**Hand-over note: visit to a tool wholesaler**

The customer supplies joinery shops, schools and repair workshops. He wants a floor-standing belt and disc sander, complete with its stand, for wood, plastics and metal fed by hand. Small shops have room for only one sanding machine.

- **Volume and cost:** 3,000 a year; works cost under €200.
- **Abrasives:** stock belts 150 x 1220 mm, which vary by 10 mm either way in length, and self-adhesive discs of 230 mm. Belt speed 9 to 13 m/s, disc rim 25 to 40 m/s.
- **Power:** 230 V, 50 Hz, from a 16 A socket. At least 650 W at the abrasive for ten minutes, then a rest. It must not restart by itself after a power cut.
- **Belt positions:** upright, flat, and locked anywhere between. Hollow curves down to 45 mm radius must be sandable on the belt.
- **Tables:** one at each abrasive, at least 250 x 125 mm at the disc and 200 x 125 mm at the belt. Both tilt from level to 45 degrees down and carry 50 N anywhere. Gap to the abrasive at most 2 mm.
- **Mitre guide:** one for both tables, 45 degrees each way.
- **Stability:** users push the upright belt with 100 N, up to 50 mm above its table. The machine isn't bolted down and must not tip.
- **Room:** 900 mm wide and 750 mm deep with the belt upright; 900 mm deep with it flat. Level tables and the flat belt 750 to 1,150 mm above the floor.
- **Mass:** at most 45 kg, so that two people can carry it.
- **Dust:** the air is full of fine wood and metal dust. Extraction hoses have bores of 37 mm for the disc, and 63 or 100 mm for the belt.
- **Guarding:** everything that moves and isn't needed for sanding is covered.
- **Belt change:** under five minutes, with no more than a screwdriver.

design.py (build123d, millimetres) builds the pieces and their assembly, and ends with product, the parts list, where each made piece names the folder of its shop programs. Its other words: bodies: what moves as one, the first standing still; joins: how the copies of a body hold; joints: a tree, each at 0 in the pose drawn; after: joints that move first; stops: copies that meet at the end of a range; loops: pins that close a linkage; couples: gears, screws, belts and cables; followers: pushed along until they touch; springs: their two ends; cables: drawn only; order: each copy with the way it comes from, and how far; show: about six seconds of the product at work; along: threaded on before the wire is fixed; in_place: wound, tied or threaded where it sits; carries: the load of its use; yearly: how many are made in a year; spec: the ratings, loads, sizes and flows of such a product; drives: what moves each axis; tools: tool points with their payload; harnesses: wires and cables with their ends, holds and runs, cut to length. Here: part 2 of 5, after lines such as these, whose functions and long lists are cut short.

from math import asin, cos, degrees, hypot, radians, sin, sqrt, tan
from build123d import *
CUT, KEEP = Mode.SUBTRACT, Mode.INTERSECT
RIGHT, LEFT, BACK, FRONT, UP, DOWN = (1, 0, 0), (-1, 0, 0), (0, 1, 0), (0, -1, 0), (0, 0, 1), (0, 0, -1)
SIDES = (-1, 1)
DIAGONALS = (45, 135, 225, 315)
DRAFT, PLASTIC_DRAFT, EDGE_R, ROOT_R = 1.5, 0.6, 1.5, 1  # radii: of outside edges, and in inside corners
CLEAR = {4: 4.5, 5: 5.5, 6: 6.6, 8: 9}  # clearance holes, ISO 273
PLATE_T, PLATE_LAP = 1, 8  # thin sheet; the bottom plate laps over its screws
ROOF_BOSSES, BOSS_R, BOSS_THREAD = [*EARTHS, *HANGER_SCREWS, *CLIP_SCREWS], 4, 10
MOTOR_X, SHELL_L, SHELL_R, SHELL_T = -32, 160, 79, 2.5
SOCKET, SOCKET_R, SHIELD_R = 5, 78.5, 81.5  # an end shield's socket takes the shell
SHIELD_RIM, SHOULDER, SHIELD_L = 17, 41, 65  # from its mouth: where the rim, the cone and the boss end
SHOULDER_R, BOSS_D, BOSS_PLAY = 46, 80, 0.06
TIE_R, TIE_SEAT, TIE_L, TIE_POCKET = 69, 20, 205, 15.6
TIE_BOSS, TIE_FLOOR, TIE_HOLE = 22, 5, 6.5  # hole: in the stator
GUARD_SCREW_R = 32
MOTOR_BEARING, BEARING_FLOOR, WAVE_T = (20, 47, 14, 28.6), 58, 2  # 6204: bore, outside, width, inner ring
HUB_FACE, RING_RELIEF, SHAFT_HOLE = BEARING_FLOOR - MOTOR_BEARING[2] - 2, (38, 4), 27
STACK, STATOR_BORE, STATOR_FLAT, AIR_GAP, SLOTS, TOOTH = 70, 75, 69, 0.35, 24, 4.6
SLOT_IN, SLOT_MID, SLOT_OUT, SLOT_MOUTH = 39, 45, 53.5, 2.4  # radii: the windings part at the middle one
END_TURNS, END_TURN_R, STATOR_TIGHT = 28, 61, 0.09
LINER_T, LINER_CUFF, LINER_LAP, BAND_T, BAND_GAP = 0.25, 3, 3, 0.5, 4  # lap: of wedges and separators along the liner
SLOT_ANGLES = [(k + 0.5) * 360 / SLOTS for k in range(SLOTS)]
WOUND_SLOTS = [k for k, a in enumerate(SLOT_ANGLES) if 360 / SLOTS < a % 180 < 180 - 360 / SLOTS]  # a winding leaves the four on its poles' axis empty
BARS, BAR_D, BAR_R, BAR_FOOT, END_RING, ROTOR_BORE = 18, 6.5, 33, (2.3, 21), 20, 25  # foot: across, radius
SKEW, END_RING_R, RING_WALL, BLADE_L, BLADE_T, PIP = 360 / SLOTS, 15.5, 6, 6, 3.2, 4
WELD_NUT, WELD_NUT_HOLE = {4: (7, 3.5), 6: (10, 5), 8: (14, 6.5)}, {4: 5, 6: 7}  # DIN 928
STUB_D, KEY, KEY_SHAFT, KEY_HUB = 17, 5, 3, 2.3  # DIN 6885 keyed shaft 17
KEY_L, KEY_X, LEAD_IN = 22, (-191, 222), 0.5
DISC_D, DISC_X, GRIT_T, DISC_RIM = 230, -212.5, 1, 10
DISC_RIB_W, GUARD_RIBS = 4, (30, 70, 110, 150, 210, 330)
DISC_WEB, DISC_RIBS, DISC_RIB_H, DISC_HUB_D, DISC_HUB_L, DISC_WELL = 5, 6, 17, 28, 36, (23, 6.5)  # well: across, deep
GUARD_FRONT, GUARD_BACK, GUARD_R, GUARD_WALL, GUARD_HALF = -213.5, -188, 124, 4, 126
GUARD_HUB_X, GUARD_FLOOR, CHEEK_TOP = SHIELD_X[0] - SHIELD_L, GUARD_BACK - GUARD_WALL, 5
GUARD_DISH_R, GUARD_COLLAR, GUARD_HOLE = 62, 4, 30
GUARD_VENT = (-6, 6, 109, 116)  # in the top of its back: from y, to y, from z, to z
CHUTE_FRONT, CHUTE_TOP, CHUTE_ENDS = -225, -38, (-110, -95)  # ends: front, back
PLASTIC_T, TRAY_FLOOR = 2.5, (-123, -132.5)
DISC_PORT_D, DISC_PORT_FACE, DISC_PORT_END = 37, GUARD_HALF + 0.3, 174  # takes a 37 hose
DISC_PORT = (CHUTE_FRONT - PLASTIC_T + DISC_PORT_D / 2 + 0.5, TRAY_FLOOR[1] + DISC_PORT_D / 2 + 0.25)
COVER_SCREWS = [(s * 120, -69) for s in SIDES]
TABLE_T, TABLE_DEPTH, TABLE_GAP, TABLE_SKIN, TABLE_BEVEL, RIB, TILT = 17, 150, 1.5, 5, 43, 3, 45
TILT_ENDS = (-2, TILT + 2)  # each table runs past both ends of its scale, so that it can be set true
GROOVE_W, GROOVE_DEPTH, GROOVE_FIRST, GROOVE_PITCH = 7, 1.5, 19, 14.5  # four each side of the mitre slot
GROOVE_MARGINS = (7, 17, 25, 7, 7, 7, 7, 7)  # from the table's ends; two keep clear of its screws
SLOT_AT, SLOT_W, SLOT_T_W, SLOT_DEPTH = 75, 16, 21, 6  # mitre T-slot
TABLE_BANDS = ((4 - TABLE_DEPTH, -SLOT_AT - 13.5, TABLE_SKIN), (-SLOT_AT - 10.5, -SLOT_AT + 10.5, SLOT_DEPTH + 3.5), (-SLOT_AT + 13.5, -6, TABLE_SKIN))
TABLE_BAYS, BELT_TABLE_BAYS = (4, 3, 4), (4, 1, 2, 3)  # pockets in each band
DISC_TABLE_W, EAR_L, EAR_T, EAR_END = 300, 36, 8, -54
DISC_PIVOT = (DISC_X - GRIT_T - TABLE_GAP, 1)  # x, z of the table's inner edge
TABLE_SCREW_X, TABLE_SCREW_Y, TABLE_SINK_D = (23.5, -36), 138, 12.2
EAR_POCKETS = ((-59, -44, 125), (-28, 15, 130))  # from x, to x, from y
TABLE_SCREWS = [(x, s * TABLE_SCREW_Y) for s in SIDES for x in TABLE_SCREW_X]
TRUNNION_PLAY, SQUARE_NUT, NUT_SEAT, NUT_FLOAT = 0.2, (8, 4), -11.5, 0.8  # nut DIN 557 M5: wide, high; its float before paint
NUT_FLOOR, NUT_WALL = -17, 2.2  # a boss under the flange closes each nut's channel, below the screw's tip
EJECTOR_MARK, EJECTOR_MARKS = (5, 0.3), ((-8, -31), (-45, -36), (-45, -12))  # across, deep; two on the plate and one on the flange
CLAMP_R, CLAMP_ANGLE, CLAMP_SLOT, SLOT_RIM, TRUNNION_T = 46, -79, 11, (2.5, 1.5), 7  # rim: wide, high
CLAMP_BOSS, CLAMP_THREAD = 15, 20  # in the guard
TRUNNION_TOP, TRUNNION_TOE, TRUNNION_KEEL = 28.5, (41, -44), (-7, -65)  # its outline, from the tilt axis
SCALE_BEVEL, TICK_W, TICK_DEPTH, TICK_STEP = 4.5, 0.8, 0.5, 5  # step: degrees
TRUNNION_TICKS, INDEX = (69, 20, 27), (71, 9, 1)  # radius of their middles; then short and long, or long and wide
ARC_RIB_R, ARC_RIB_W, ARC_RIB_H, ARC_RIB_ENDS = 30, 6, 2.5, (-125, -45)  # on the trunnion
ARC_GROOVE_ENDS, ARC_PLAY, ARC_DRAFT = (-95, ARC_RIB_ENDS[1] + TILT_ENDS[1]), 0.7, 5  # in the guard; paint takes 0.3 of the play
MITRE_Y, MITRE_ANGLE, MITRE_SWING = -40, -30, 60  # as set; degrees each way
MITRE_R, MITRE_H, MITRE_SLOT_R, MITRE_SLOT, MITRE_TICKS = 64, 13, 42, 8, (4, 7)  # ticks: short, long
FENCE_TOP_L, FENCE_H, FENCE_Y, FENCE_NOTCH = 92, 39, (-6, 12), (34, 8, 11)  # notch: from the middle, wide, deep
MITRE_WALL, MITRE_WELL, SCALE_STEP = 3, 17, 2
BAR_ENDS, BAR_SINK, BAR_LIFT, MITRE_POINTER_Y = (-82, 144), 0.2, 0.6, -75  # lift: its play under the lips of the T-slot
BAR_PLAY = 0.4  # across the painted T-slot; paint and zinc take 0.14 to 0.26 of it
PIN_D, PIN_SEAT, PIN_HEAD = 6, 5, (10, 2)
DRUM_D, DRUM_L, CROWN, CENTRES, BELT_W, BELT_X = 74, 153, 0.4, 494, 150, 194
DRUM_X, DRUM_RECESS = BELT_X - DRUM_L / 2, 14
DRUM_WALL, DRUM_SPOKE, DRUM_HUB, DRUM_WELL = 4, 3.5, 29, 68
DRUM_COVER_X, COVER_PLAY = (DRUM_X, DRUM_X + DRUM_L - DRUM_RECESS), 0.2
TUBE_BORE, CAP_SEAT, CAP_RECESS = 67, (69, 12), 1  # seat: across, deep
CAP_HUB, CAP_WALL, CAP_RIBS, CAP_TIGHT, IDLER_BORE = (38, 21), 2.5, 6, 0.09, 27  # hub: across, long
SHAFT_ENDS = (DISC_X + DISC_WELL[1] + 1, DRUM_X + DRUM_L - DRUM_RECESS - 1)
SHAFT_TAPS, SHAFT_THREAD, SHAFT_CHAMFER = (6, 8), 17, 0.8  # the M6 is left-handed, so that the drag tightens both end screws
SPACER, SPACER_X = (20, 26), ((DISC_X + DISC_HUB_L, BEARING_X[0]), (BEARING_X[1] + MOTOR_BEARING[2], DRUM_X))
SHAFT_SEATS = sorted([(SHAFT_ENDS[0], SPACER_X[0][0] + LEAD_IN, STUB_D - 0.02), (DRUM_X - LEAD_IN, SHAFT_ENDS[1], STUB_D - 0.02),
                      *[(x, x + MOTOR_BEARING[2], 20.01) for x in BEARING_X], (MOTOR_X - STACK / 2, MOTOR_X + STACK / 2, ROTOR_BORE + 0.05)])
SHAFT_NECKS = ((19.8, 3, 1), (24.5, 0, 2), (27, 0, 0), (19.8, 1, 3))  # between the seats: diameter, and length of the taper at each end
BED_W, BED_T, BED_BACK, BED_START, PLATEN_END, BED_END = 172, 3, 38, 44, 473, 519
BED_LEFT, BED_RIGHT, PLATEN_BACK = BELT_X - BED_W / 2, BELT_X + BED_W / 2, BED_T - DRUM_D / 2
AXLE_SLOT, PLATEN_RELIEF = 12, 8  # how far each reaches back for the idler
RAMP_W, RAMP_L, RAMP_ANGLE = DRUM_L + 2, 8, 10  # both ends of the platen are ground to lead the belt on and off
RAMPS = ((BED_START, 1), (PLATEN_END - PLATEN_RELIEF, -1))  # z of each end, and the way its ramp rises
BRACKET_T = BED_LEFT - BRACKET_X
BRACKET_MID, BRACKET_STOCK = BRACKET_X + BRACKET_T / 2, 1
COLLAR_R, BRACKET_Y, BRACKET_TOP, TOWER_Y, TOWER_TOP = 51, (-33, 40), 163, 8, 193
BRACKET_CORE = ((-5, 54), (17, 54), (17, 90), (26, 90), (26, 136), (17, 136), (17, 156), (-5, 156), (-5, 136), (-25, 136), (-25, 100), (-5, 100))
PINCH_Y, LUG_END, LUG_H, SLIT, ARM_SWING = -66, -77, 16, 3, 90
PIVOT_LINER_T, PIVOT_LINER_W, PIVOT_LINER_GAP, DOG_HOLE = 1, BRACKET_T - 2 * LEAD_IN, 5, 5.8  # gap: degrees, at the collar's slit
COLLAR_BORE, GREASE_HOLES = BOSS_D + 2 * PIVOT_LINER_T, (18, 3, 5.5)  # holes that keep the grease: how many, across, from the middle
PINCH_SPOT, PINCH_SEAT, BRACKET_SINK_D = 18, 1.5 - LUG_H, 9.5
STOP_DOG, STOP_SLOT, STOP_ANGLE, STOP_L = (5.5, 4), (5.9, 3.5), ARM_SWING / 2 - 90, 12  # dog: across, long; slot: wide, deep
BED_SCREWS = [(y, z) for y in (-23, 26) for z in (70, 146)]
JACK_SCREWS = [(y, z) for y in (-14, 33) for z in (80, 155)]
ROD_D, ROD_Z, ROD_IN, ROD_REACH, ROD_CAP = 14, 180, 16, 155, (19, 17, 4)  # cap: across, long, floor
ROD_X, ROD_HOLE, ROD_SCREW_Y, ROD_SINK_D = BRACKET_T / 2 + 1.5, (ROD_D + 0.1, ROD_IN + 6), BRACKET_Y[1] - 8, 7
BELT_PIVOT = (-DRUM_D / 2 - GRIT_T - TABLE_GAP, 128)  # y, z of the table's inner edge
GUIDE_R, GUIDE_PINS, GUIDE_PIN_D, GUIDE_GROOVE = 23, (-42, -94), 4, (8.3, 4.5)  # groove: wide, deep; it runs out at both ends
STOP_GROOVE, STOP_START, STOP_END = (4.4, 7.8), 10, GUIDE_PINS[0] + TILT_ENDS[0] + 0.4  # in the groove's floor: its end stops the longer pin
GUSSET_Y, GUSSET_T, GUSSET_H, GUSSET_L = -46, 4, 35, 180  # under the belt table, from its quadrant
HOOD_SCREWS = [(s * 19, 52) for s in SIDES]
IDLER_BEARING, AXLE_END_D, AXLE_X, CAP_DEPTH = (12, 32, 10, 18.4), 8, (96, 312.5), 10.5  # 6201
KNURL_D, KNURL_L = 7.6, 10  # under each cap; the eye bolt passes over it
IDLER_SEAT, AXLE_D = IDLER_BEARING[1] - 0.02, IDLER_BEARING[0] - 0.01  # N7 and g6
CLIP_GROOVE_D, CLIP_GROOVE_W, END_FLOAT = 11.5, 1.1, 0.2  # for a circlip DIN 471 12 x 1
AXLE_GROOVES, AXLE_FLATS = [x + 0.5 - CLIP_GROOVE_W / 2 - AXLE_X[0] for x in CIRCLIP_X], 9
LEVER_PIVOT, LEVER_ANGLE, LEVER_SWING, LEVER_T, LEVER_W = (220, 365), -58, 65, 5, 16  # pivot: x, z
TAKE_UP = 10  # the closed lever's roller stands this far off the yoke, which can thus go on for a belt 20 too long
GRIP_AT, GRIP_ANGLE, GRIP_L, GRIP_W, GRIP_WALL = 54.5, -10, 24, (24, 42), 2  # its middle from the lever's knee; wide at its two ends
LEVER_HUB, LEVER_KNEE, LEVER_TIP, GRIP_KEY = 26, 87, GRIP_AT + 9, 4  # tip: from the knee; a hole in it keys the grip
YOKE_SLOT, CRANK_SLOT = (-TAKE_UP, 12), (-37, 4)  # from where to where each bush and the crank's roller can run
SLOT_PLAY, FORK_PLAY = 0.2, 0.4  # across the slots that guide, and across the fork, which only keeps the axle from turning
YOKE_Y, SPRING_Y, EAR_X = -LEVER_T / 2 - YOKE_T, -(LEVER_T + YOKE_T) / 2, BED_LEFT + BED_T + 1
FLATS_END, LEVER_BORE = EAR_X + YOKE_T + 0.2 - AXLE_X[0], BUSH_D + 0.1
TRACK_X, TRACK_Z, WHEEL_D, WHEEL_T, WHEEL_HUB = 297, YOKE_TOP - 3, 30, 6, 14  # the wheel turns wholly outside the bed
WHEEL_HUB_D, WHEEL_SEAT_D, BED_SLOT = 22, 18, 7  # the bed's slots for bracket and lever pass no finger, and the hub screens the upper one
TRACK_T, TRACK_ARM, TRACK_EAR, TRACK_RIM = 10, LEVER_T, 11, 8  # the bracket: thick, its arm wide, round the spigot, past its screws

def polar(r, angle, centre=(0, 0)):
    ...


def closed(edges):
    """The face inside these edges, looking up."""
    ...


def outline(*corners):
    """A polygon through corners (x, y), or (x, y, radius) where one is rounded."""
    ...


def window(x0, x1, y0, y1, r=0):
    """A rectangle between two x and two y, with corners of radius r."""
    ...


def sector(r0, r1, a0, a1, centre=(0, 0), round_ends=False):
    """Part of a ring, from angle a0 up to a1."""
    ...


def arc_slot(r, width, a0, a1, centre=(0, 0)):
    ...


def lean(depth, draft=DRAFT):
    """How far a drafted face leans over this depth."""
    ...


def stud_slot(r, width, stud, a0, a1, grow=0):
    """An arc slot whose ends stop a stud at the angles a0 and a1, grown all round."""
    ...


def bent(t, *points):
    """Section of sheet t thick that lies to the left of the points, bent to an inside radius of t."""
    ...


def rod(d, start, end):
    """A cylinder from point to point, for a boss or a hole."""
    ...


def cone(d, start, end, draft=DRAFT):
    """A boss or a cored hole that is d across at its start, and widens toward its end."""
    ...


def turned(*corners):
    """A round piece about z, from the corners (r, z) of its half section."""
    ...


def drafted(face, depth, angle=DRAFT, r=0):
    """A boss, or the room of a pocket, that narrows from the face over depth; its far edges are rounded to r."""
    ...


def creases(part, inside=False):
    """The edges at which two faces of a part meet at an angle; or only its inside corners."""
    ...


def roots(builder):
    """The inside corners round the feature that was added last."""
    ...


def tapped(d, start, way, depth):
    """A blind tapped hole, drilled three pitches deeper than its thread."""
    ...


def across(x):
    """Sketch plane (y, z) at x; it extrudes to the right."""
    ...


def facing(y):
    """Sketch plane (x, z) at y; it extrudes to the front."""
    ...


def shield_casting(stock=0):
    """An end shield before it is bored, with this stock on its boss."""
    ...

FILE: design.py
def make_end_shield():
    """Both ends take the same shield: its boss carries the disc guard, or is the arm's pivot."""
    seat, relief, lip = MOTOR_BEARING[1] / 2, RING_RELIEF[0] / 2, BEARING_FLOOR + RING_RELIEF[1]
    with BuildPart() as shield:
        add(shield_casting())
        # turned: socket for the shell, H7 seat of bearing 6204 and its lip
        with BuildSketch():
            add(outline((0, 0), (0, SOCKET_R), (SOCKET, SOCKET_R), (SOCKET, seat + 0.5), (HUB_FACE, seat + 0.5), (HUB_FACE + 1, seat), (BEARING_FLOOR, seat),
                        (BEARING_FLOOR, relief), (lip, relief), (lip, SHAFT_HOLE / 2), (SHIELD_L, SHAFT_HOLE / 2), (SHIELD_L, 0)))
        revolve(axis=Axis.X, mode=CUT)
        add([rod(CLEAR[5], (0, *polar(TIE_R, a)), (TIE_SEAT, *polar(TIE_R, a))) for a in DIAGONALS], mode=CUT)
        add([hole for a in DIAGONALS for hole in tapped(5, (SHIELD_L, *polar(GUARD_SCREW_R, a)), LEFT, BOSS_THREAD)], mode=CUT)
    return shield.part


def slot_corners(r0, r1, inset=0):
    """Corners of the room between two parallel-sided teeth, from radius r0 to r1, inset from their flanks."""
    half = radians(180 / SLOTS)
    w0, w1 = (r * tan(half) - (TOOTH / 2 + inset) / cos(half) for r in (r0, r1))
    return [(r0, -w0), (r1, -w1), (r1, w1), (r0, w0)]


def make_stator_core():
    with BuildPart() as core:
        with BuildSketch(Plane.YZ):
            Circle(SHELL_R - SHELL_T + STATOR_TIGHT / 2)
            Rectangle(2 * STATOR_FLAT, 2 * STATOR_FLAT, mode=KEEP)
            Circle(STATOR_BORE / 2, mode=CUT)
            with PolarLocations(0, SLOTS, 180 / SLOTS):
                add(outline(*slot_corners(SLOT_IN, SLOT_OUT)), mode=CUT)
            with PolarLocations(SLOT_IN - 1, SLOTS, 180 / SLOTS):
                Rectangle(4, SLOT_MOUTH, mode=CUT)
            with PolarLocations(TIE_R, 4, DIAGONALS[0]):
                Circle(TIE_HOLE / 2, mode=CUT)
        extrude(amount=STACK / 2, both=True)
    return core.part


def make_slot_liner():
    with BuildPart() as liner:
        with BuildSketch(Plane.YZ):
            add(bent(LINER_T, *slot_corners(SLOT_IN + 0.1, SLOT_OUT)))
        extrude(amount=STACK / 2 + LINER_CUFF, both=True)
    return liner.part


def slot_cap(r):
    """A channel of film with its back at radius r; its sides lie between a coil and the slot's liner."""
    corners = slot_corners(r, r + LINER_LAP, LINER_T)
    with BuildPart() as cap:
        with BuildSketch(Plane.YZ):
            add(bent(LINER_T, *corners[2:], *corners[:2]))
        extrude(amount=STACK / 2 + LINER_CUFF, both=True)
    return cap.part


def make_slot_wedge():  # closes a slot's mouth over the coils
    return slot_cap(SLOT_IN)


def make_slot_separator():  # parts the two windings in a slot
    return slot_cap(SLOT_MID)


def make_phase_band():  # parts the end turns of the two windings
    with BuildPart() as band:
        with BuildSketch(Plane.YZ):
            add(sector(SLOT_MID - BAND_T / 2, SLOT_MID + BAND_T / 2, -90, 270 - BAND_GAP))
        extrude(amount=(END_TURNS - LINER_CUFF) / 2, both=True)
    return band.part


def winding(r0, r1, ring, pole):  # drawn as the room that its turns fill
    """A two-pole concentric winding, from the caps at radius r0 out to r1."""
    capped, rest = slot_corners(r0 + 2 * LINER_T, r0 + LINER_LAP + 0.1, 2 * LINER_T), slot_corners(r0 + LINER_LAP + 0.1, r1, LINER_T)
    with BuildPart() as coils:
        with BuildSketch():
            add(window(STACK / 2 + LINER_CUFF, STACK / 2 + END_TURNS, *ring))
        revolve(axis=Axis.X)
        fillet(coils.edges().group_by(Axis.X)[-1], (ring[1] - ring[0]) / 3)
        mirror(about=Plane.YZ)
        with BuildSketch(Plane.YZ):
            with Locations([Rot(0, 0, SLOT_ANGLES[k] + pole) for k in WOUND_SLOTS]):
                add(outline(*capped[:2], *rest, *capped[2:]))
        extrude(amount=STACK / 2 + LINER_CUFF, both=True)
    return coils.part


def make_main_winding():
    return winding(SLOT_MID, SLOT_OUT - 2 * LINER_T, (SLOT_MID + BAND_T / 2, END_TURN_R), 0)


def make_auxiliary_winding():
    return winding(SLOT_IN, SLOT_MID, (SLOT_IN + 2 * LINER_T + 0.2, SLOT_MID - BAND_T / 2), 90)


def rotor_bars():
    """Pear-shaped, between parallel teeth; skewed by one slot of the stator, for a smooth start."""
    (foot_d, foot_r), ends = BAR_FOOT, []
    flank = 90 + degrees(asin((BAR_D - foot_d) / 2 / (BAR_R - foot_r)))
    for d, r, angles in ((BAR_D, BAR_R, (-flank, 0, flank)), (foot_d, foot_r, (flank, 180, -flank))):
        ends.append(Edge.make_three_point_arc(*[polar(d / 2, a, (r, 0)) for a in angles]))
    start = across(-STACK / 2) * closed([ends[0], Edge.make_line(ends[0] @ 1, ends[1] @ 0), ends[1], Edge.make_line(ends[1] @ 1, ends[0] @ 0)])
    bar = Solid.extrude_linear_with_rotation(start, (-STACK / 2, 0, 0), (STACK, 0, 0), SKEW)
    return [Rot(360 / BARS * k, 0, 0) * bar for k in range(BARS)]


def rotor_stack(stock=0):
    with BuildPart() as stack:
        with BuildSketch(Plane.YZ):
            Circle(STATOR_BORE / 2 - AIR_GAP + stock)
            Circle(ROTOR_BORE / 2 - stock, mode=CUT)
        extrude(amount=STACK / 2, both=True)
        add(rotor_bars(), mode=CUT)
    return stack.part


def make_rotor_core():
    return rotor_stack()


def make_rotor_cage():  # cast into the core
    near, floor, far, rim = STACK / 2, STACK / 2 + RING_WALL, STACK / 2 + END_RING, BAR_R + BAR_D / 2 + 0.5
    with BuildPart() as cage:
        with BuildSketch():
            # each end ring is cored from its face
            groove = [(far, END_RING_R + RING_WALL), (floor, END_RING_R + RING_WALL + 0.5, 2), (floor, rim - RING_WALL - 0.5, 2), (far, rim - RING_WALL)]
            add(outline((near, END_RING_R), (far, END_RING_R + 0.5), *groove, (far, rim - 0.5), (near, rim)))
        revolve(axis=Axis.X)
        # blades stir the air round the end turns; the pips between them are for balancing
        blade = drafted(across(floor) * window(END_RING_R + 2, rim - 2, -BLADE_T / 2, BLADE_T / 2, 1), far - floor + BLADE_L)
        pip = cone(PIP, (far + PIP, rim - 0.8 * PIP, 0), (far, rim - 0.8 * PIP, 0), 2)
        add([Rot(360 / BARS * k, 0, 0) * (blade if k % 2 else pip) for k in range(BARS)])
        mirror(about=Plane.YZ)
        add(rotor_bars())
    return cage.part


def shaft_corners(stock=0):
    """The (x, diameter) of each corner along the shaft, with this stock on its seats."""
    corners = [[(x0, d + stock), (x1, d + stock)] for x0, x1, d in SHAFT_SEATS]
    for seat, following, (d, left, right) in zip(corners, corners[1:], SHAFT_NECKS):
        seat += [(seat[1][0] + left, d), (following[0][0] - right, d)]
    return sum(corners, [])


def make_shaft():
    start, end = SHAFT_ENDS
    with BuildPart() as shaft:
        with BuildSketch():
            add(outline((start, 0), *[(x, d / 2) for x, d in shaft_corners()], (end, 0)))
        revolve(axis=Axis.X)
        rims = shaft.edges().filter_by(GeomType.CIRCLE).sort_by(Axis.X)
        chamfer([rims[0], rims[-1]], SHAFT_CHAMFER)
        with BuildSketch(Plane.XY.offset(STUB_D / 2 - KEY_SHAFT)):
            with Locations([(x, 0) for x in KEY_X]):
                SlotOverall(KEY_L, KEY)
        extrude(amount=KEY, mode=CUT)
        for x, d, way in zip(SHAFT_ENDS, SHAFT_TAPS, (RIGHT, LEFT)):
            add(tapped(d, (x, 0, 0), way, SHAFT_THREAD), mode=CUT)
    return shaft.part


def make_disc_spacer():
    return make_ring(*SPACER, SPACER_X[0][1] - SPACER_X[0][0])


def make_drum_spacer():
    return make_ring(*SPACER, SPACER_X[1][1] - SPACER_X[1][0])


# ======================================================================== disc side
def keyway():
    """The keyway of a keyed hub 17 to DIN 6885."""
    return window(-KEY / 2, KEY / 2, 0, STUB_D / 2 + KEY_HUB)


def guard_sockets(side):
    """What a slide forms in each cheek: the groove for the trunnion's rib, and the index of its scale."""
    cheek = Plane((DISC_PIVOT[0] - GUARD_HUB_X, side * GUARD_HALF, DISC_PIVOT[1]), RIGHT, FRONT)
    with BuildPart() as sockets:
        for width, depth, angle, r in ((ARC_RIB_W + ARC_PLAY, ARC_RIB_H + ARC_PLAY / 2, ARC_DRAFT, 0.6), (ARC_RIB_W + 1.4, 0.8, 45, 0)):
            add(drafted(cheek * arc_slot(ARC_RIB_R, width, *ARC_GROOVE_ENDS), side * depth, angle, r))
        with BuildSketch(cheek):
            with PolarLocations(INDEX[0], 1, CLAMP_ANGLE):
                Rectangle(*INDEX[1:])
        extrude(amount=0.5, both=True)
    return sockets.part


def guard_holes():
    """Cored: the vent, and the holes for the shaft and the four screws."""
    places = [(GUARD_HOLE, (0, 0))] + [(CLEAR[5], polar(GUARD_SCREW_R, a)) for a in DIAGONALS]
    vent = drafted(across(GUARD_FLOOR - GUARD_HUB_X) * window(*GUARD_VENT, 1), GUARD_WALL, 2 * DRAFT)
    return [cone(d, (0, *p), (-GUARD_WALL, *p), 2 * DRAFT) for d, p in places] + [vent]


def guard_clamps():
    """Where the two table clamps screw in, and which way."""
    x, z = polar(CLAMP_R, CLAMP_ANGLE, DISC_PIVOT)
    return [((x - GUARD_HUB_X, s * GUARD_HALF, z), (0, -s, 0)) for s in SIDES]


def guard_casting():
    front, floor, back, chute = (x - GUARD_HUB_X for x in (GUARD_FRONT, GUARD_FLOOR, GUARD_BACK, CHUTE_FRONT))
    bore, inner, seat = GUARD_R - GUARD_WALL - 0.5, GUARD_HALF - GUARD_WALL + 0.5, BOSS_D / 2 + 0.1
    (clamp_x, _, clamp_z), _ = guard_clamps()[0]
    sill = clamp_z - 8
    with BuildPart() as guard:
        # ring and dish; the collar centres them on the end shield's boss
        with BuildSketch():
            add(outline((front, 0), (front, GUARD_R - lean(front - floor), 1), (floor, GUARD_R), (back, GUARD_R - lean(GUARD_WALL), 3), (back, GUARD_DISH_R, 4),
                        (0, seat + 3.6, 2), (GUARD_COLLAR, seat + 3.4, 1), (GUARD_COLLAR, seat + 0.25), (0, seat, 0.8), (0, 0)))
        revolve(axis=Axis.X)
        # square lower half: the back of the dust tray, and flat cheeks for the trunnions
        add(drafted(across(floor) * outline(*tray_floor(), (GUARD_HALF, CHEEK_TOP), (-GUARD_HALF, CHEEK_TOP)), GUARD_WALL, DRAFT / 2))
        for s, end in zip(SIDES, CHUTE_ENDS):
            with BuildSketch(Plane.XZ):
                add(outline((floor, CHEEK_TOP), (front, CHEEK_TOP - lean(front - floor)), (front, CHUTE_TOP + lean(chute - front), 1.5), (chute, CHUTE_TOP),
                            (chute, end + lean(chute - floor)), (floor, end)))
            extrude(amount=-s * GUARD_HALF)
        with BuildSketch():
            add(outline((front, 0), (front, bore + lean(front - floor)), (floor, bore, 2), (floor, GUARD_DISH_R - 2, 6), (-GUARD_WALL, seat + 1, 2), (-GUARD_WALL, 0)))
        revolve(axis=Axis.X, mode=CUT)
        for half, low, high, end in ((inner, -2 * GUARD_R, 0, front), (inner, -2 * GUARD_R, sill, floor), (inner - 1.5, sill + CLAMP_BOSS, 0, floor - RIB)):
            add(drafted(across(chute) * window(-half, half, low, high, 3), end - chute, r=1.5), mode=CUT)
        # ribs, the lip that locates the tray, bosses for its screws, and pockets behind all four threads
        ribs = [Rot(0, 0, angle) * window(GUARD_DISH_R + 2, bore - GUARD_WALL, -GUARD_WALL / 2, GUARD_WALL / 2, 1.8) for angle in GUARD_RIBS]
        lip = outline(*[(*corner, 1.2) for corner in (*tray_floor(PLASTIC_T + 0.5, 8), *tray_floor(PLASTIC_T + 0.5 + RIB, 8)[::-1])])
        add([drafted(across(floor) * face, -RIB, 3 * DRAFT) for face in (*ribs, lip)] + [cone(2 * BOSS_R, (chute, *p), (floor, *p)) for p in COVER_SCREWS])
        fillet(roots(guard), 0.8)
        for s in SIDES:
            pocket = window(s * (inner - 8), s * (inner - 0.5), sill + 3.5, sill + CLAMP_BOSS, 2.5)
            add(drafted(across(back) * pocket, clamp_x + 8 - back, 2 * DRAFT, ROOT_R), mode=CUT)
        add([cone(BOSS_R, (chute + 2 * BOSS_THREAD, *p), (back, *p), 2 * DRAFT) for p in COVER_SCREWS], mode=CUT)
        add([*guard_holes(), *[guard_sockets(s) for s in SIDES]], mode=CUT)
    return guard.part


def tray_floor(above=0, inset=0):
    """(y, z) of both ends of the dust tray's sloping underside, or of a line above it."""
    return [(s * (GUARD_HALF - inset), z + above) for s, z in zip(SIDES, TRAY_FLOOR)]


def make_disc_guard():
    """Its origin is on the face that seats on the end shield."""
    with BuildPart() as guard:
        add(guard_casting())
        add([rod(8, point, Vector(point) + Vector(way) * CLAMP_THREAD) for point, way in guard_clamps()], mode=CUT)
        add([hole for p in COVER_SCREWS for hole in tapped(4, (CHUTE_FRONT - GUARD_HUB_X, *p), RIGHT, BOSS_THREAD)], mode=CUT)
    return guard.part


def disc_casting(stock=0):
    """The backing disc before it is bored, with this stock on face, rim and hub."""
    r, hub, end = DISC_D / 2, DISC_HUB_D / 2, DISC_HUB_L + stock
    with BuildPart() as disc:
        # ribs that also fan the dust outward
        for k in range(DISC_RIBS):
            add(drafted(across(DISC_WEB) * Rot(0, 0, 360 / DISC_RIBS * k) * window(-DISC_RIB_W / 2, DISC_RIB_W / 2, 0, r - 2), DISC_RIB_H, 2))
        with BuildSketch():
            add(outline((0, 0), (0, r), (DISC_RIM - 1, r), (DISC_RIB_H, hub), (DISC_RIB_H, 0)))
        revolve(axis=Axis.X, mode=KEEP)
        with BuildSketch():
            add(outline((-stock, 0), (-stock, r + 1.5 * stock), (DISC_RIM, r + stock), (DISC_RIM, r - 4), (DISC_WEB, r - 4.5, 1.5), (DISC_WEB, hub + 2, 2),
                        (DISC_RIB_H + 1, hub + 1), (DISC_RIB_H + 1, hub + 1.6 * stock), (end, hub + 0.8 * stock), (end, 0)))
        revolve(axis=Axis.X)
        fillet(disc.edges().filter_by(GeomType.LINE).filter_by_position(Axis.X, DISC_WEB - 0.01, DISC_WEB + 0.01).sort_by(SortBy.LENGTH)[-2 * DISC_RIBS:], 1)
    return disc.part


def make_backing_disc():
    well, floor, bore = DISC_WELL[0] / 2, DISC_WELL[1], STUB_D / 2
    with BuildPart() as disc:
        add(disc_casting())
        with BuildSketch():
            add(outline((0, 0), (0, well), (floor, well), (floor, bore), (DISC_HUB_L - LEAD_IN, bore), (DISC_HUB_L, bore + LEAD_IN), (DISC_HUB_L, 0)))
        revolve(axis=Axis.X, mode=CUT)
        extrude(Plane.YZ * keyway(), DISC_HUB_L, mode=CUT)
    return disc.part


def disc_port_bore():
    x, z = DISC_PORT[0] - GUARD_FLOOR, DISC_PORT[1]
    return cone(DISC_PORT_D - 6, (x, GUARD_HALF - 2 * PLASTIC_T, z), (x, DISC_PORT_END, z), PLASTIC_DRAFT)


def make_dust_cover():
    """Front plate and sloping tray under the disc; its origin is on the guard's floor, which closes the tray."""
    t, front = PLASTIC_T, CHUTE_FRONT - GUARD_FLOOR
    x, z = DISC_PORT[0] - GUARD_FLOOR, DISC_PORT[1]
    low, high = (end - 0.2 for end in CHUTE_ENDS)
    with BuildPart() as cover:
        with BuildSketch(across(front)):
            add(outline(*tray_floor(), (GUARD_HALF, CHUTE_TOP), (-GUARD_HALF, CHUTE_TOP)))
            with Locations(COVER_SCREWS):
                Circle(CLEAR[4] / 2, mode=CUT)
        extrude(amount=-t)
        inside = [(*corner, 1) for corner in tray_floor(t, t)]
        tray = outline(*tray_floor(), (GUARD_HALF, high), (GUARD_HALF - t, high), *inside[::-1], (t - GUARD_HALF, low), (-GUARD_HALF, low))
        add(drafted(across(front) * tray, -front - 0.2, PLASTIC_DRAFT))
        tip = DISC_PORT_D - 2 * lean(DISC_PORT_END - DISC_PORT_FACE, PLASTIC_DRAFT)
        add(cone(tip, (x, DISC_PORT_END, z), (x, DISC_PORT_FACE, z), PLASTIC_DRAFT))
        # the port stands on a flat face
        slope = lean(front + 0.2, PLASTIC_DRAFT)
        extrude(facing(DISC_PORT_FACE) * outline((front, TRAY_FLOOR[1]), (-0.2, TRAY_FLOOR[1] + slope), (-0.2, high - slope), (front, high)), 1)
        add(disc_port_bore(), mode=CUT)
    return cover.part


def table_grooves(ends):
    """The eight dust grooves of a table that lies along y; their ends are given from the inner edge outward."""
    places = sorted((-SLOT_AT + s * (GROOVE_FIRST + k * GROOVE_PITCH) for s in SIDES for k in range(4)), reverse=True)
    return [drafted(window(x - GROOVE_W / 2, x + GROOVE_W / 2, *span, 1.5), -GROOVE_DEPTH, 10, 0.6) for x, span in zip(places, ends)]


def table_section():
    """A work table seen from its end: inner edge at the origin, bevelled under it."""
    return outline((0, 0), (-TABLE_DEPTH, 0), (lean(TABLE_T) - TABLE_DEPTH, -TABLE_T), (-TABLE_BEVEL, -TABLE_T), (-0.2, -1.5))


def mitre_slot():
    """The T-slot in a table's section."""
    half = [(SLOT_W / 2, 0), (SLOT_W / 2, -SLOT_DEPTH / 2), (SLOT_T_W / 2, -SLOT_DEPTH / 2), (SLOT_T_W / 2, -SLOT_DEPTH)]
    return outline(*[(s * x - SLOT_AT, z) for s in SIDES for x, z in half[::s]])


def table_pockets(start, end, bays=TABLE_BAYS, bands=TABLE_BANDS, strut=None):
    """The rooms under a table that lies along y, so many in each band; their ribs are staggered, and a strut may cross them"""
    rooms, r = [], 2 if strut else 3
    for (a, b, skin), count in zip(bands, bays):
        bay = (end - start + RIB) / count
        with BuildSketch(Plane.XY.offset(-TABLE_T)) as plan:
            add([Pos(0, start + k * bay) * window(a + r, b - r, r, bay - RIB - r) for k in range(count)])
            if strut:
                add(strut * window(0, 2 * GUSSET_L, -GUSSET_T / 2 - r, GUSSET_T / 2 + r), mode=CUT)
            offset(amount=r)
        rooms += [drafted(face, TABLE_T - skin, 2 * DRAFT, r / 2) for face in plan.sketch.faces()]
    return rooms


def disc_table_casting():
    half, ear, seat = DISC_TABLE_W / 2, GUARD_HALF + 1, GUARD_HALF - 3
    with BuildPart() as table:
        extrude(Plane.XZ * table_section(), half, both=True)
        add(drafted(window(-2 * TABLE_DEPTH, EAR_L, -half, half), -TABLE_T), mode=KEEP)
        # ears reach past the guard; the trunnions seat under them
        for s in SIDES:
            add(drafted(window(EAR_END, EAR_L, s * ear, s * half), -EAR_T))
            add(drafted(Pos(0, 0, -TABLE_T) * window(EAR_END - 7.5, EAR_L, s * (seat - 0.5), s * DISC_TABLE_W, 3), TABLE_T - EAR_T, 3 * DRAFT, EDGE_R), mode=CUT)
            for *ends, inner in EAR_POCKETS:
                add(drafted(Pos(0, 0, -EAR_T) * window(*ends, s * inner, s * (half - RIB), 2), EAR_T / 2, 3 * DRAFT, ROOT_R), mode=CUT)
        end_pockets = [room for ends in ((4 - half, 1 - seat), (seat - 1, half - 4)) for room in table_pockets(*ends, (1, 1))]
        add([*table_grooves([(margin - half, half - margin) for margin in GROOVE_MARGINS]), *table_pockets(4 - seat, seat - 4), *end_pockets], mode=CUT)
    return table.part


def make_disc_table():
    with BuildPart() as table:
        add(disc_table_casting())
        extrude(Plane.XZ * mitre_slot(), DISC_TABLE_W, both=True, mode=CUT)
        with Locations(TABLE_SCREWS):
            CounterSinkHole(CLEAR[5] / 2, TABLE_SINK_D / 2, counter_sink_angle=90)
    return table.part


def trunnion_pockets():
    """Cored from above into the flange: its two screw holes, and the pockets beside them"""
    (right, left), y = TABLE_SCREW_X, GUARD_HALF - TABLE_SCREW_Y
    pockets = [drafted(Pos(0, y, -EAR_T) * window(*ends, -8, 8, 2.5), -4.5, 3 * DRAFT, 1) for ends in ((EAR_END + 4, left - 7), (left + 7, right - 7))]
    return pockets + [cone(CLEAR[6], (x, y, NUT_SEAT), (x, y, -EAR_T)) for x in TABLE_SCREW_X]


def nut_channels():
    """Cored into the flange from the guard's side; each carries a square nut and keeps it from turning"""
    middle, half = GUARD_HALF - TABLE_SCREW_Y, SQUARE_NUT[0] / 2 + NUT_FLOAT
    end = middle - half
    with BuildPart() as channel:
        loft([facing(y) * window(-half - grow, half + grow, NUT_FLOOR - grow, NUT_SEAT + (y - middle) * lean(1, 0.6), 0.3) for y, grow in ((0, lean(end, 1.2)), (end, 0))], ruled=True)
    return [Pos(x, 0) * channel.part for x in TABLE_SCREW_X]


def nut_bosses():
    """Under the flange: the floor and walls of each nut's channel"""
    half = SQUARE_NUT[0] / 2 + NUT_FLOAT + NUT_WALL
    depth = TABLE_SCREW_Y - GUARD_HALF + half
    side, under = half + lean(depth), NUT_FLOOR - NUT_WALL - lean(depth)
    return [drafted(Plane.XZ * window(x - side, x + side, under, NUT_SEAT, 2), depth, r=ROOT_R) for x in TABLE_SCREW_X]

def make_front_trunnion():
    """Its origin is on the tilt axis, in the face that is clamped to the guard."""
    swing, rim = [CLAMP_ANGLE - end for end in TILT_ENDS[::-1]], TRUNNION_T + SLOT_RIM[1]
    tick_r, short, long = TRUNNION_TICKS
    with BuildSketch() as plate:
        with BuildLine():
            sides = Polyline(TRUNNION_TOE, (TRUNNION_TOP, 0), (EAR_END, 0), (EAR_END, TRUNNION_TOE[1]))
            ThreePointArc(sides @ 1, TRUNNION_KEEL, TRUNNION_TOE)
        make_face()
    with BuildPart() as trunnion:
        add(drafted(Plane.XZ * plate.face(), TRUNNION_T))
        bevelled = chamfer(trunnion.edges().group_by(Axis.Y)[0].sort_by(Axis.Z)[0], SCALE_BEVEL)
        # a tick every 5 degrees on the bevel, and every 15 up onto the face
        with BuildPart(mode=CUT):
            with BuildSketch(Plane.XZ):
                for angle in range(0, TILT + 1, TICK_STEP):
                    with PolarLocations(tick_r, 1, CLAMP_ANGLE - angle):
                        Rectangle(short if angle % (3 * TICK_STEP) else long, TICK_W)
            extrude(amount=rim)
            add(Pos(0, TICK_DEPTH) * bevelled, mode=CUT)
            split(bisect_by=facing(SCALE_BEVEL + TICK_DEPTH / 2 - TRUNNION_T))
        add(drafted(Plane.XZ * outline((EAR_END, 0), (EAR_END, -2 * EAR_T), (EAR_L, -2 * EAR_T, 2), (EAR_L, 0)), DISC_TABLE_W / 2 - GUARD_HALF))
        fillet(creases(trunnion, inside=True).sort_by(SortBy.LENGTH)[-1], ROOT_R)
        add(nut_bosses())
        fillet(roots(trunnion), 0.6)
        split(bisect_by=Plane.XY.offset(-EAR_T), keep=Keep.BOTTOM)
        add([drafted(facing(-TRUNNION_T) * stud_slot(CLAMP_R, CLAMP_SLOT, 8, *swing, SLOT_RIM[0]), SLOT_RIM[1], 10),
             drafted(Plane.XZ * arc_slot(ARC_RIB_R, ARC_RIB_W, *ARC_RIB_ENDS), -ARC_RIB_H, ARC_DRAFT, 0.6)])
        fillet(roots(trunnion), 0.6)
        add([drafted(facing(-rim) * stud_slot(CLAMP_R, CLAMP_SLOT, 8, *swing, lean(rim, 2)), -rim, 2), *trunnion_pockets(), *nut_channels()], mode=CUT)
        for (x, z), face in zip(EJECTOR_MARKS, (TRUNNION_T, TRUNNION_T, DISC_TABLE_W / 2 - GUARD_HALF)):
            add(cone(EJECTOR_MARK[0], (x, EJECTOR_MARK[1] - face, z), (x, -face, z), 10), mode=CUT)
    return trunnion.part


def make_rear_trunnion():
    with BuildPart() as trunnion:
        add(make_front_trunnion())
        mirror(about=Plane.XZ, mode=Mode.REPLACE)
    return trunnion.part


def fence(wall):
    """The mitre gauge's fence, with two notches for a wooden facing; with a wall, the room inside it."""
    (notch, width, depth), top = FENCE_NOTCH, FENCE_H - wall
    end, flank, slope = MITRE_R - wall, width / 2 + wall, lean(top, PLASTIC_DRAFT)
    half = [(end, 0), (end - 0.2, MITRE_H - SCALE_STEP - wall / 3, 2), (FENCE_TOP_L / 2 - wall / 2, top, 1.5), (notch + flank + 0.3, top, 0.8),
            (notch + flank, top - depth, flank - 0.5), (notch - flank, top - depth, flank - 0.5), (notch - flank - 0.3, top, 0.8)]
    back, face = FENCE_Y[0] + wall, FENCE_Y[1] - wall
    with BuildPart() as part:
        with BuildSketch(facing(face)):
            add(outline(*[(s * x, *rest) for s in SIDES for x, *rest in half[::s]]))
        extrude(amount=face - back)
        with BuildSketch(Plane.YZ):
            add(outline((back, 0), (face, 0), (face - slope, top, 0.8), (back + slope, top, 0.8)))
        extrude(amount=MITRE_R, both=True, mode=KEEP)
    return part.part


def make_mitre_head():
    """Its origin is the pivot, on the table; the fence looks toward +y."""
    wall, swing, band = MITRE_WALL, (-90 - MITRE_SWING, -90 + MITRE_SWING), MITRE_SWING + 9
    dish = MITRE_SLOT_R - MITRE_SLOT / 2 - wall
    ends, boss, rim = ((-180, -90 - band), (band - 90, 0)), MITRE_WELL + 2 * wall, MITRE_R - wall - 0.4
    with BuildPart() as head:
        add(turned((0, 0), (MITRE_R, 0), (MITRE_R - 0.2, MITRE_H, 0.8), (dish + 0.2, MITRE_H, 0.8), (dish, wall, 1.5), (0, wall)))
        split(bisect_by=facing(FENCE_Y[0] + 1))
        extrude([Pos(0, 0, MITRE_H) * sector(dish - 1, MITRE_R + 1, *end) for end in ends], -SCALE_STEP, mode=CUT)
        add([fence(0), cone(boss, (0, 0, FENCE_H), (0, 0, 0), PLASTIC_DRAFT).split(Plane.XZ)])
        # cored from below
        with BuildPart(mode=CUT):
            add(fence(wall))
            ring = sector(dish + wall, rim, -180, 0)
            plan = (ring - stud_slot(MITRE_SLOT_R, MITRE_SLOT, 6, *swing, wall)).face()
            corners = [v for v in plan.vertices() if ring.wire().distance_to(v) < 0.1]
            add(drafted(plan.fillet_2d(ROOT_R, corners), MITRE_H - SCALE_STEP / 2 - wall, 1, 0.6))
            add(cone(boss - 1, (0, 0, 0), (0, 0, FENCE_H), PLASTIC_DRAFT), mode=CUT)
        add(turned((0, 0), (PIN_D / 2 + 0.1, 0), (PIN_D / 2 + 0.1, wall), (MITRE_WELL / 2 - 0.5, wall, 1), (MITRE_WELL / 2, FENCE_H), (0, FENCE_H)), mode=CUT)
        add(drafted(Pos(0, 0, MITRE_H) * stud_slot(MITRE_SLOT_R, MITRE_SLOT, 6, *swing, lean(MITRE_H, 1)), -MITRE_H, 1), mode=CUT)
        # a tick every 5 degrees
        with BuildSketch(Plane.XY.offset(MITRE_H)):
            for angle in range(swing[0], swing[1] + 1, TICK_STEP):
                with PolarLocations(MITRE_R, 1, angle):
                    Rectangle(2 * MITRE_TICKS[angle % (3 * TICK_STEP) == 0], TICK_W)
        extrude(amount=-0.4, mode=CUT)
    return head.part


def mitre_bar_section():
    neck, foot, step = (SLOT_W - BAR_PLAY) / 2, SLOT_T_W / 2 - 0.5, -SLOT_DEPTH / 2 - BAR_LIFT
    half = [(foot, -SLOT_DEPTH), (foot, step), (neck, step), (neck, -BAR_SINK)]
    return half + [(-x, z) for x, z in half[::-1]]


def make_mitre_bar():
    with BuildPart() as bar:
        with BuildSketch(facing(BAR_ENDS[1])):
            add(outline(*mitre_bar_section()))
        extrude(amount=BAR_ENDS[1] - BAR_ENDS[0])
        for y, d in ((0, PIN_SEAT), (-MITRE_SLOT_R, 6), (MITRE_POINTER_Y, 4)):
            with Locations((0, y)):
                Hole(d / 2)
    return bar.part


def make_mitre_pin():
    seat, r, rim = PIN_SEAT / 2 + 0.015, PIN_D / 2, PIN_HEAD[0] / 2
    tip, neck = 0.5 - SLOT_DEPTH, MITRE_WALL + 0.2
    top = neck + PIN_HEAD[1]
    return turned((0, tip), (seat - 0.3, tip), (seat, tip + 0.6), (seat, -BAR_SINK), (r, -BAR_SINK), (r, neck), (rim, neck), (rim, top - 0.5), (rim - 0.5, top), (0, top))


def pointer(step, rise, reach):
    """A cranked pointer of sheet, screwed down at its origin: it rises at x = step and ends in a point at x = reach."""
    with BuildPart() as part:
        with BuildSketch(Plane.XZ):
            add(bent(PLATE_T, (-5.5, 0), (step, 0), (step, rise), (reach, rise)))
        extrude(amount=5.5, both=True)
        with BuildSketch():
            add(outline((-6, -5.5), (step + 1, -5.5), (reach, -0.4), (reach, 0.4), (step + 1, 5.5), (-6, 5.5)))
            Circle(CLEAR[4] / 2, mode=CUT)
        extrude(amount=rise + PLATE_T, mode=KEEP)
    return part.part


def make_mitre_pointer():
    gap = -MITRE_POINTER_Y - MITRE_R
    return pointer(gap - 1, MITRE_H + 1, gap + 5)


# ======================================================================== belt arm
def bracket_casting():
    """The arm's bracket, parted in the middle of its thickness, with stock on both faces."""
    (front, back), mid = BRACKET_Y, BRACKET_T / 2
    with BuildSketch() as plan:
        Circle(COLLAR_R)
        add(outline((front, 0), (back, 0), (back, TOWER_TOP, 10), (TOWER_Y, TOWER_TOP, 10), (TOWER_Y, BRACKET_TOP, 3), (front, BRACKET_TOP, 7)))
        add(window(LUG_END, 0, -LUG_H, LUG_H))
        fillet([v for v in plan.vertices() if abs(hypot(v.X, v.Y) - COLLAR_R) < 0.01 and v.Y], 6)
    with BuildPart() as bracket:
        add([drafted(across(mid) * plan.face(), s * (mid + BRACKET_STOCK), r=3) for s in SIDES])
        # the lugs are rounded about the pinch screw
        with BuildSketch():
            add(window(-mid, 3 * mid, LUG_END - 1, LUG_END + 7.5))
            add(window(0, BRACKET_T, LUG_END, 0, 8), mode=CUT)
        extrude(amount=LUG_H + 1, both=True, mode=CUT)
        # cored from the bed's side between the screws
        add(drafted(across(BRACKET_T + 2) * outline(*[(*corner, 4) for corner in BRACKET_CORE]), -mid - 3, 2 * DRAFT, 3), mode=CUT)
    return bracket.part


def make_pivot_bracket():
    """Split collar and side plate of the arm; its origin is on the motor's axis, in the face toward the motor."""
    back, mid = BRACKET_Y[1], BRACKET_T / 2
    with BuildPart() as bracket:
        add(bracket_casting())
        split(bisect_by=Plane.YZ)
        split(bisect_by=across(BRACKET_T), keep=Keep.BOTTOM)
        with Locations(Plane((0, 0, 0), z_dir=LEFT)):
            CounterSinkHole(COLLAR_BORE / 2, COLLAR_BORE / 2 + LEAD_IN, counter_sink_angle=90)
        extrude(Plane.YZ * window(2 * LUG_END, 0, -SLIT / 2, SLIT / 2), BRACKET_T, mode=CUT)
        add(rod(8, (mid, 0, 0), (mid, *polar(COLLAR_R + 1, STOP_ANGLE))), mode=CUT)  # for the stop screw
        # arc groove that guides the table, and the narrower one for its stop pin
        for (width, depth), start, end in ((GUIDE_GROOVE, -90, 90), (STOP_GROOVE, STOP_END, STOP_START)):
            extrude(Plane.YZ * arc_slot(GUIDE_R, width, start, end, BELT_PIVOT), depth, mode=CUT)
        for places, d, sink, depth in (([*BED_SCREWS, *JACK_SCREWS, BELT_CLAMP], 8, BRACKET_SINK_D, BRACKET_T), ([(ROD_SCREW_Y, ROD_Z)], 6, ROD_SINK_D, ROD_X)):
            with Locations([Plane((0, *p), z_dir=LEFT) for p in places]):
                CounterSinkHole(d / 2, sink / 2, depth, 90)
        add(tapped(4, (0, *POINTER), RIGHT, BOSS_THREAD), mode=CUT)
        add([rod(8, (mid, PINCH_Y, 0), (mid, PINCH_Y, LUG_H + 1)), rod(CLEAR[8], (mid, PINCH_Y, 0), (mid, PINCH_Y, -LUG_H - 1))], mode=CUT)
        # spot face for the pinch screw's washer
        add(rod(PINCH_SPOT, (mid, PINCH_Y, PINCH_SEAT), (mid, PINCH_Y, -LUG_H - 1)), mode=CUT)
        add(rod(ROD_HOLE[0], (ROD_X, back + 1, ROD_Z), (ROD_X, back - ROD_HOLE[1], ROD_Z)), mode=CUT)
    return bracket.part


def pivot_liner_holes():
    """Diameter, x and angle from the slit of the dog's hole, and of two staggered rows for the grease."""
    count, d, row = GREASE_HOLES
    return [(DOG_HOLE, 0, STOP_ANGLE + 180)] + [(d, SIDES[k % 2] * row, (k + 0.5) * 360 / count) for k in range(count)]


def make_pivot_liner():
    """Its origin is on the motor's axis, in the middle of the collar."""
    end = 180 - PIVOT_LINER_GAP / 2
    with BuildPart() as liner:
        with BuildSketch(Plane.YZ):
            add(sector(BOSS_D / 2, COLLAR_BORE / 2, -end, end))
        extrude(amount=PIVOT_LINER_W / 2, both=True)
        add([rod(d, (x, *polar(BOSS_D / 2 - 1, angle - 180)), (x, *polar(COLLAR_R, angle - 180))) for d, x, angle in pivot_liner_holes()], mode=CUT)
    return liner.part


def make_support_rod():
    length = ROD_REACH - ROD_CAP[2] - BRACKET_Y[1] + ROD_IN
    with BuildPart() as support:
        add(rod(ROD_D, (0, 0, 0), (0, 0, length)))
        chamfer(support.edges().filter_by(GeomType.CIRCLE), 1)
    return support.part


def make_rod_cap():
    d, length, floor = ROD_CAP
    bore = ROD_D / 2 - 0.25
    return turned((0, 0), (d / 2 - 0.2, 0, 3), (d / 2, length, 1), (bore, length), (bore, floor), (0, floor))


def plain_bed():
    """The bed as it is cut and folded."""
    half, face = BED_W / 2, -DRUM_D / 2
    heel, reach, lifted = face + 2 * BED_T, BED_RIGHT - LEVER_PIVOT[0], radians(LEVER_ANGLE + LEVER_SWING)
    knee, closed = polar(LEVER_KNEE, LEVER_ANGLE, LEVER_PIVOT), radians(GRIP_ANGLE)
    low = knee[1] + (BED_RIGHT - knee[0]) * tan(closed) - LEVER_W / 2 / cos(closed)
    high = LEVER_PIVOT[1] + reach * tan(lifted) + LEVER_W / 2 / cos(lifted)
    with BuildPart() as bed:
        with BuildSketch(Plane.XY.offset(BED_START)):
            add(bent(BED_T, (-half, BED_BACK), (-half, face), (half, face), (half, BED_BACK)))
        extrude(amount=BED_END - BED_START)
        # both sides run on past the platen, rounded and slotted for the idler's axle
        with BuildSketch(Plane.YZ):
            nose = (BED_BACK - heel) / 2
            add(outline((face, 0), (BED_BACK, 0), (BED_BACK, BED_END, nose), (heel, BED_END, nose), (heel, PLATEN_END), (face, PLATEN_END)))
            with Locations((0, BED_END)):
                SlotCenterToCenter(2 * (BED_END - CENTRES + AXLE_SLOT), AXLE_END_D + SLOT_PLAY, rotation=90, mode=CUT)
        extrude(amount=half, both=True, mode=KEEP)
        # the platen is cut back under the belt, where the idler retracts
        extrude(facing(face) * window(-RAMP_W / 2, RAMP_W / 2, PLATEN_END - PLATEN_RELIEF, BED_END, 1), -BED_T, mode=CUT)
        with BuildSketch(across(-half)):
            with Locations(BED_SCREWS):
                Circle(CLEAR[8] / 2)
        extrude(amount=BED_T, mode=CUT)
        with BuildSketch(across(half)):
            with Locations(HOOD_SCREWS):
                Circle(WELD_NUT_HOLE[4] / 2)
            # slots for the tension lever, which stops at both ends of its own, and for the tracking bracket
            add(window(-BED_SLOT / 2, BED_SLOT / 2, low, high))
            add(Pos(0, TRACK_Z) * window(-BED_SLOT / 2, BED_SLOT / 2, -TRACK_T - YOKE_SLOT[1] - 1, TAKE_UP + 1, 1))
        extrude(amount=-BED_T, mode=CUT)
    return bed.part


def make_bed():
    """A channel whose web is the platen; its origin is in the middle of the drive drum."""
    face = -DRUM_D / 2
    with BuildPart() as bed:
        add(plain_bed())
        with BuildSketch(Plane.YZ):
            for z, way in RAMPS:
                add(outline((face, z + way * RAMP_L), (face, z - way), (face + lean(RAMP_L + 1, RAMP_ANGLE), z - way)))
        extrude(amount=RAMP_W / 2, both=True, mode=CUT)
    return bed.part


def drum_voids():
    """The four rooms between hub, spokes and rim of the drive drum's extrusion."""
    with BuildSketch() as voids:
        Circle(DRUM_D / 2 - DRUM_WALL)
        Circle(DRUM_HUB / 2, mode=CUT)
        for angle in DIAGONALS[:2]:
            Rectangle(DRUM_D, DRUM_SPOKE, rotation=angle, mode=CUT)
        fillet([v for v in voids.vertices() if min(abs(v.X), abs(v.Y)) > 1], 2)
    return voids.sketch


def crowned_drum():
    """A drum before it is hollowed, along x from 0."""
    r = DRUM_D / 2
    with BuildPart() as part:
        with BuildSketch():
            add(outline((0, 0), (0, r - CROWN), (DRUM_L / 3, r), (2 * DRUM_L / 3, r), (DRUM_L, r - CROWN), (DRUM_L, 0)))
        revolve(axis=Axis.X)
    return part.part


def make_drive_drum():
    with BuildPart() as part:
        add(crowned_drum())
        extrude(Plane.YZ * drum_voids(), DRUM_L, RIGHT, mode=CUT)
        with Locations(Plane((PLATE_T, 0, 0), z_dir=LEFT)):
            CounterSinkHole(STUB_D / 2, STUB_D / 2 + LEAD_IN, counter_sink_angle=90)
        extrude(Plane.YZ * keyway(), DRUM_L, mode=CUT)
        # a recess in each end takes a cover
        add([rod(DRUM_WELL, (a, 0, 0), (b, 0, 0)) for a, b in ((0, PLATE_T), (DRUM_L - DRUM_RECESS, DRUM_L))], mode=CUT)
    return part.part


def make_drum_cover():  # keeps dust and fingers from between the drive drum's spokes
    return make_ring(STUB_D + COVER_PLAY, DRUM_WELL - 2 * COVER_PLAY, PLATE_T)


def make_idler_drum():
    """A tube with a seat for a cap in each end."""
    seat, depth = CAP_SEAT[0] / 2, CAP_SEAT[1]
    half = [(0, 0), (0, seat + LEAD_IN), (LEAD_IN, seat), (depth, seat), (depth, TUBE_BORE / 2)]
    with BuildPart() as part:
        add(crowned_drum())
        with BuildSketch():
            add(outline(*half, *[(DRUM_L - x, r) for x, r in half[::-1]]))
        revolve(axis=Axis.X, mode=CUT)
    return part.part


def idler_cap_casting(stock=0):
    """The closed end of the idler, with this stock on its rim; the hub stands inward, along z."""
    rim, depth, hub, length, web = (CAP_SEAT[0] + CAP_TIGHT) / 2, CAP_SEAT[1], CAP_HUB[0] / 2, CAP_HUB[1], CAP_RECESS + CAP_WALL
    inner, lip = rim - CAP_WALL, DRUM_RECESS + CAP_WALL
    with BuildPart() as cap:
        add(turned((0, CAP_RECESS), (inner - 1, CAP_RECESS), (inner, 0), (rim + 1.6 * stock, 0), (rim + stock, depth - LEAD_IN - stock), (rim - LEAD_IN, depth), (hub + 0.25, depth, 0.5),
                   (hub, length), (hub - CAP_WALL, length), (hub - CAP_WALL - 0.2, lip, ROOT_R), (0, lip)))
        # cored from inside between its ribs
        with BuildSketch(Plane.XY.offset(depth), mode=Mode.PRIVATE) as rooms:
            Circle(inner)
            Circle(hub + 0.8, mode=CUT)
            with PolarLocations(hub, CAP_RIBS):
                Rectangle(2 * hub, 1.8, mode=CUT)
            fillet([v for v in rooms.vertices() if v.Y], 2)
        add([drafted(face, web - depth, 2, ROOT_R) for face in rooms.sketch.faces()], mode=CUT)
    return cap.part


def make_idler_cap():
    seat, bore = IDLER_SEAT / 2, IDLER_BORE / 2
    with BuildPart() as cap:
        add(idler_cap_casting())
        add(turned((0, CAP_RECESS), (seat + LEAD_IN, CAP_RECESS), (seat, CAP_RECESS + LEAD_IN), (seat, DRUM_RECESS), (bore, DRUM_RECESS), (bore, CAP_HUB[1]), (0, CAP_HUB[1])), mode=CUT)
    return cap.part


def make_idler_axle():
    length, knurl = AXLE_X[1] - AXLE_X[0], KNURL_D / 2  # the knurls are drawn plain
    tip = [(0, 0), (0, knurl - SHAFT_CHAMFER), (SHAFT_CHAMFER, knurl), (KNURL_L, knurl), (KNURL_L + 1, (AXLE_END_D - 0.05) / 2)]
    with BuildPart() as axle:
        with BuildSketch():
            add(outline(*tip, *[(length - x, r) for x, r in tip[::-1]]))
        revolve(axis=Axis.X)
        add(rod(AXLE_D, (EAR_X - AXLE_X[0], 0, 0), (2 * BELT_X - EAR_X - AXLE_X[0], 0, 0)))
        chamfer(axle.edges().filter_by(GeomType.CIRCLE).group_by(SortBy.RADIUS)[-1], 0.5)
        # two flats lie in the yoke's fork and keep the axle from turning
        with BuildSketch(Plane.YZ):
            with GridLocations(2 * AXLE_FLATS, 0, 2, 1):
                Rectangle(AXLE_FLATS, AXLE_D)
        extrude(amount=FLATS_END, mode=CUT)
        with BuildSketch():
            for x in AXLE_GROOVES:
                add(window(x, x + CLIP_GROOVE_W, CLIP_GROOVE_D / 2, AXLE_D))
        revolve(axis=Axis.X, mode=CUT)
    return axle.part
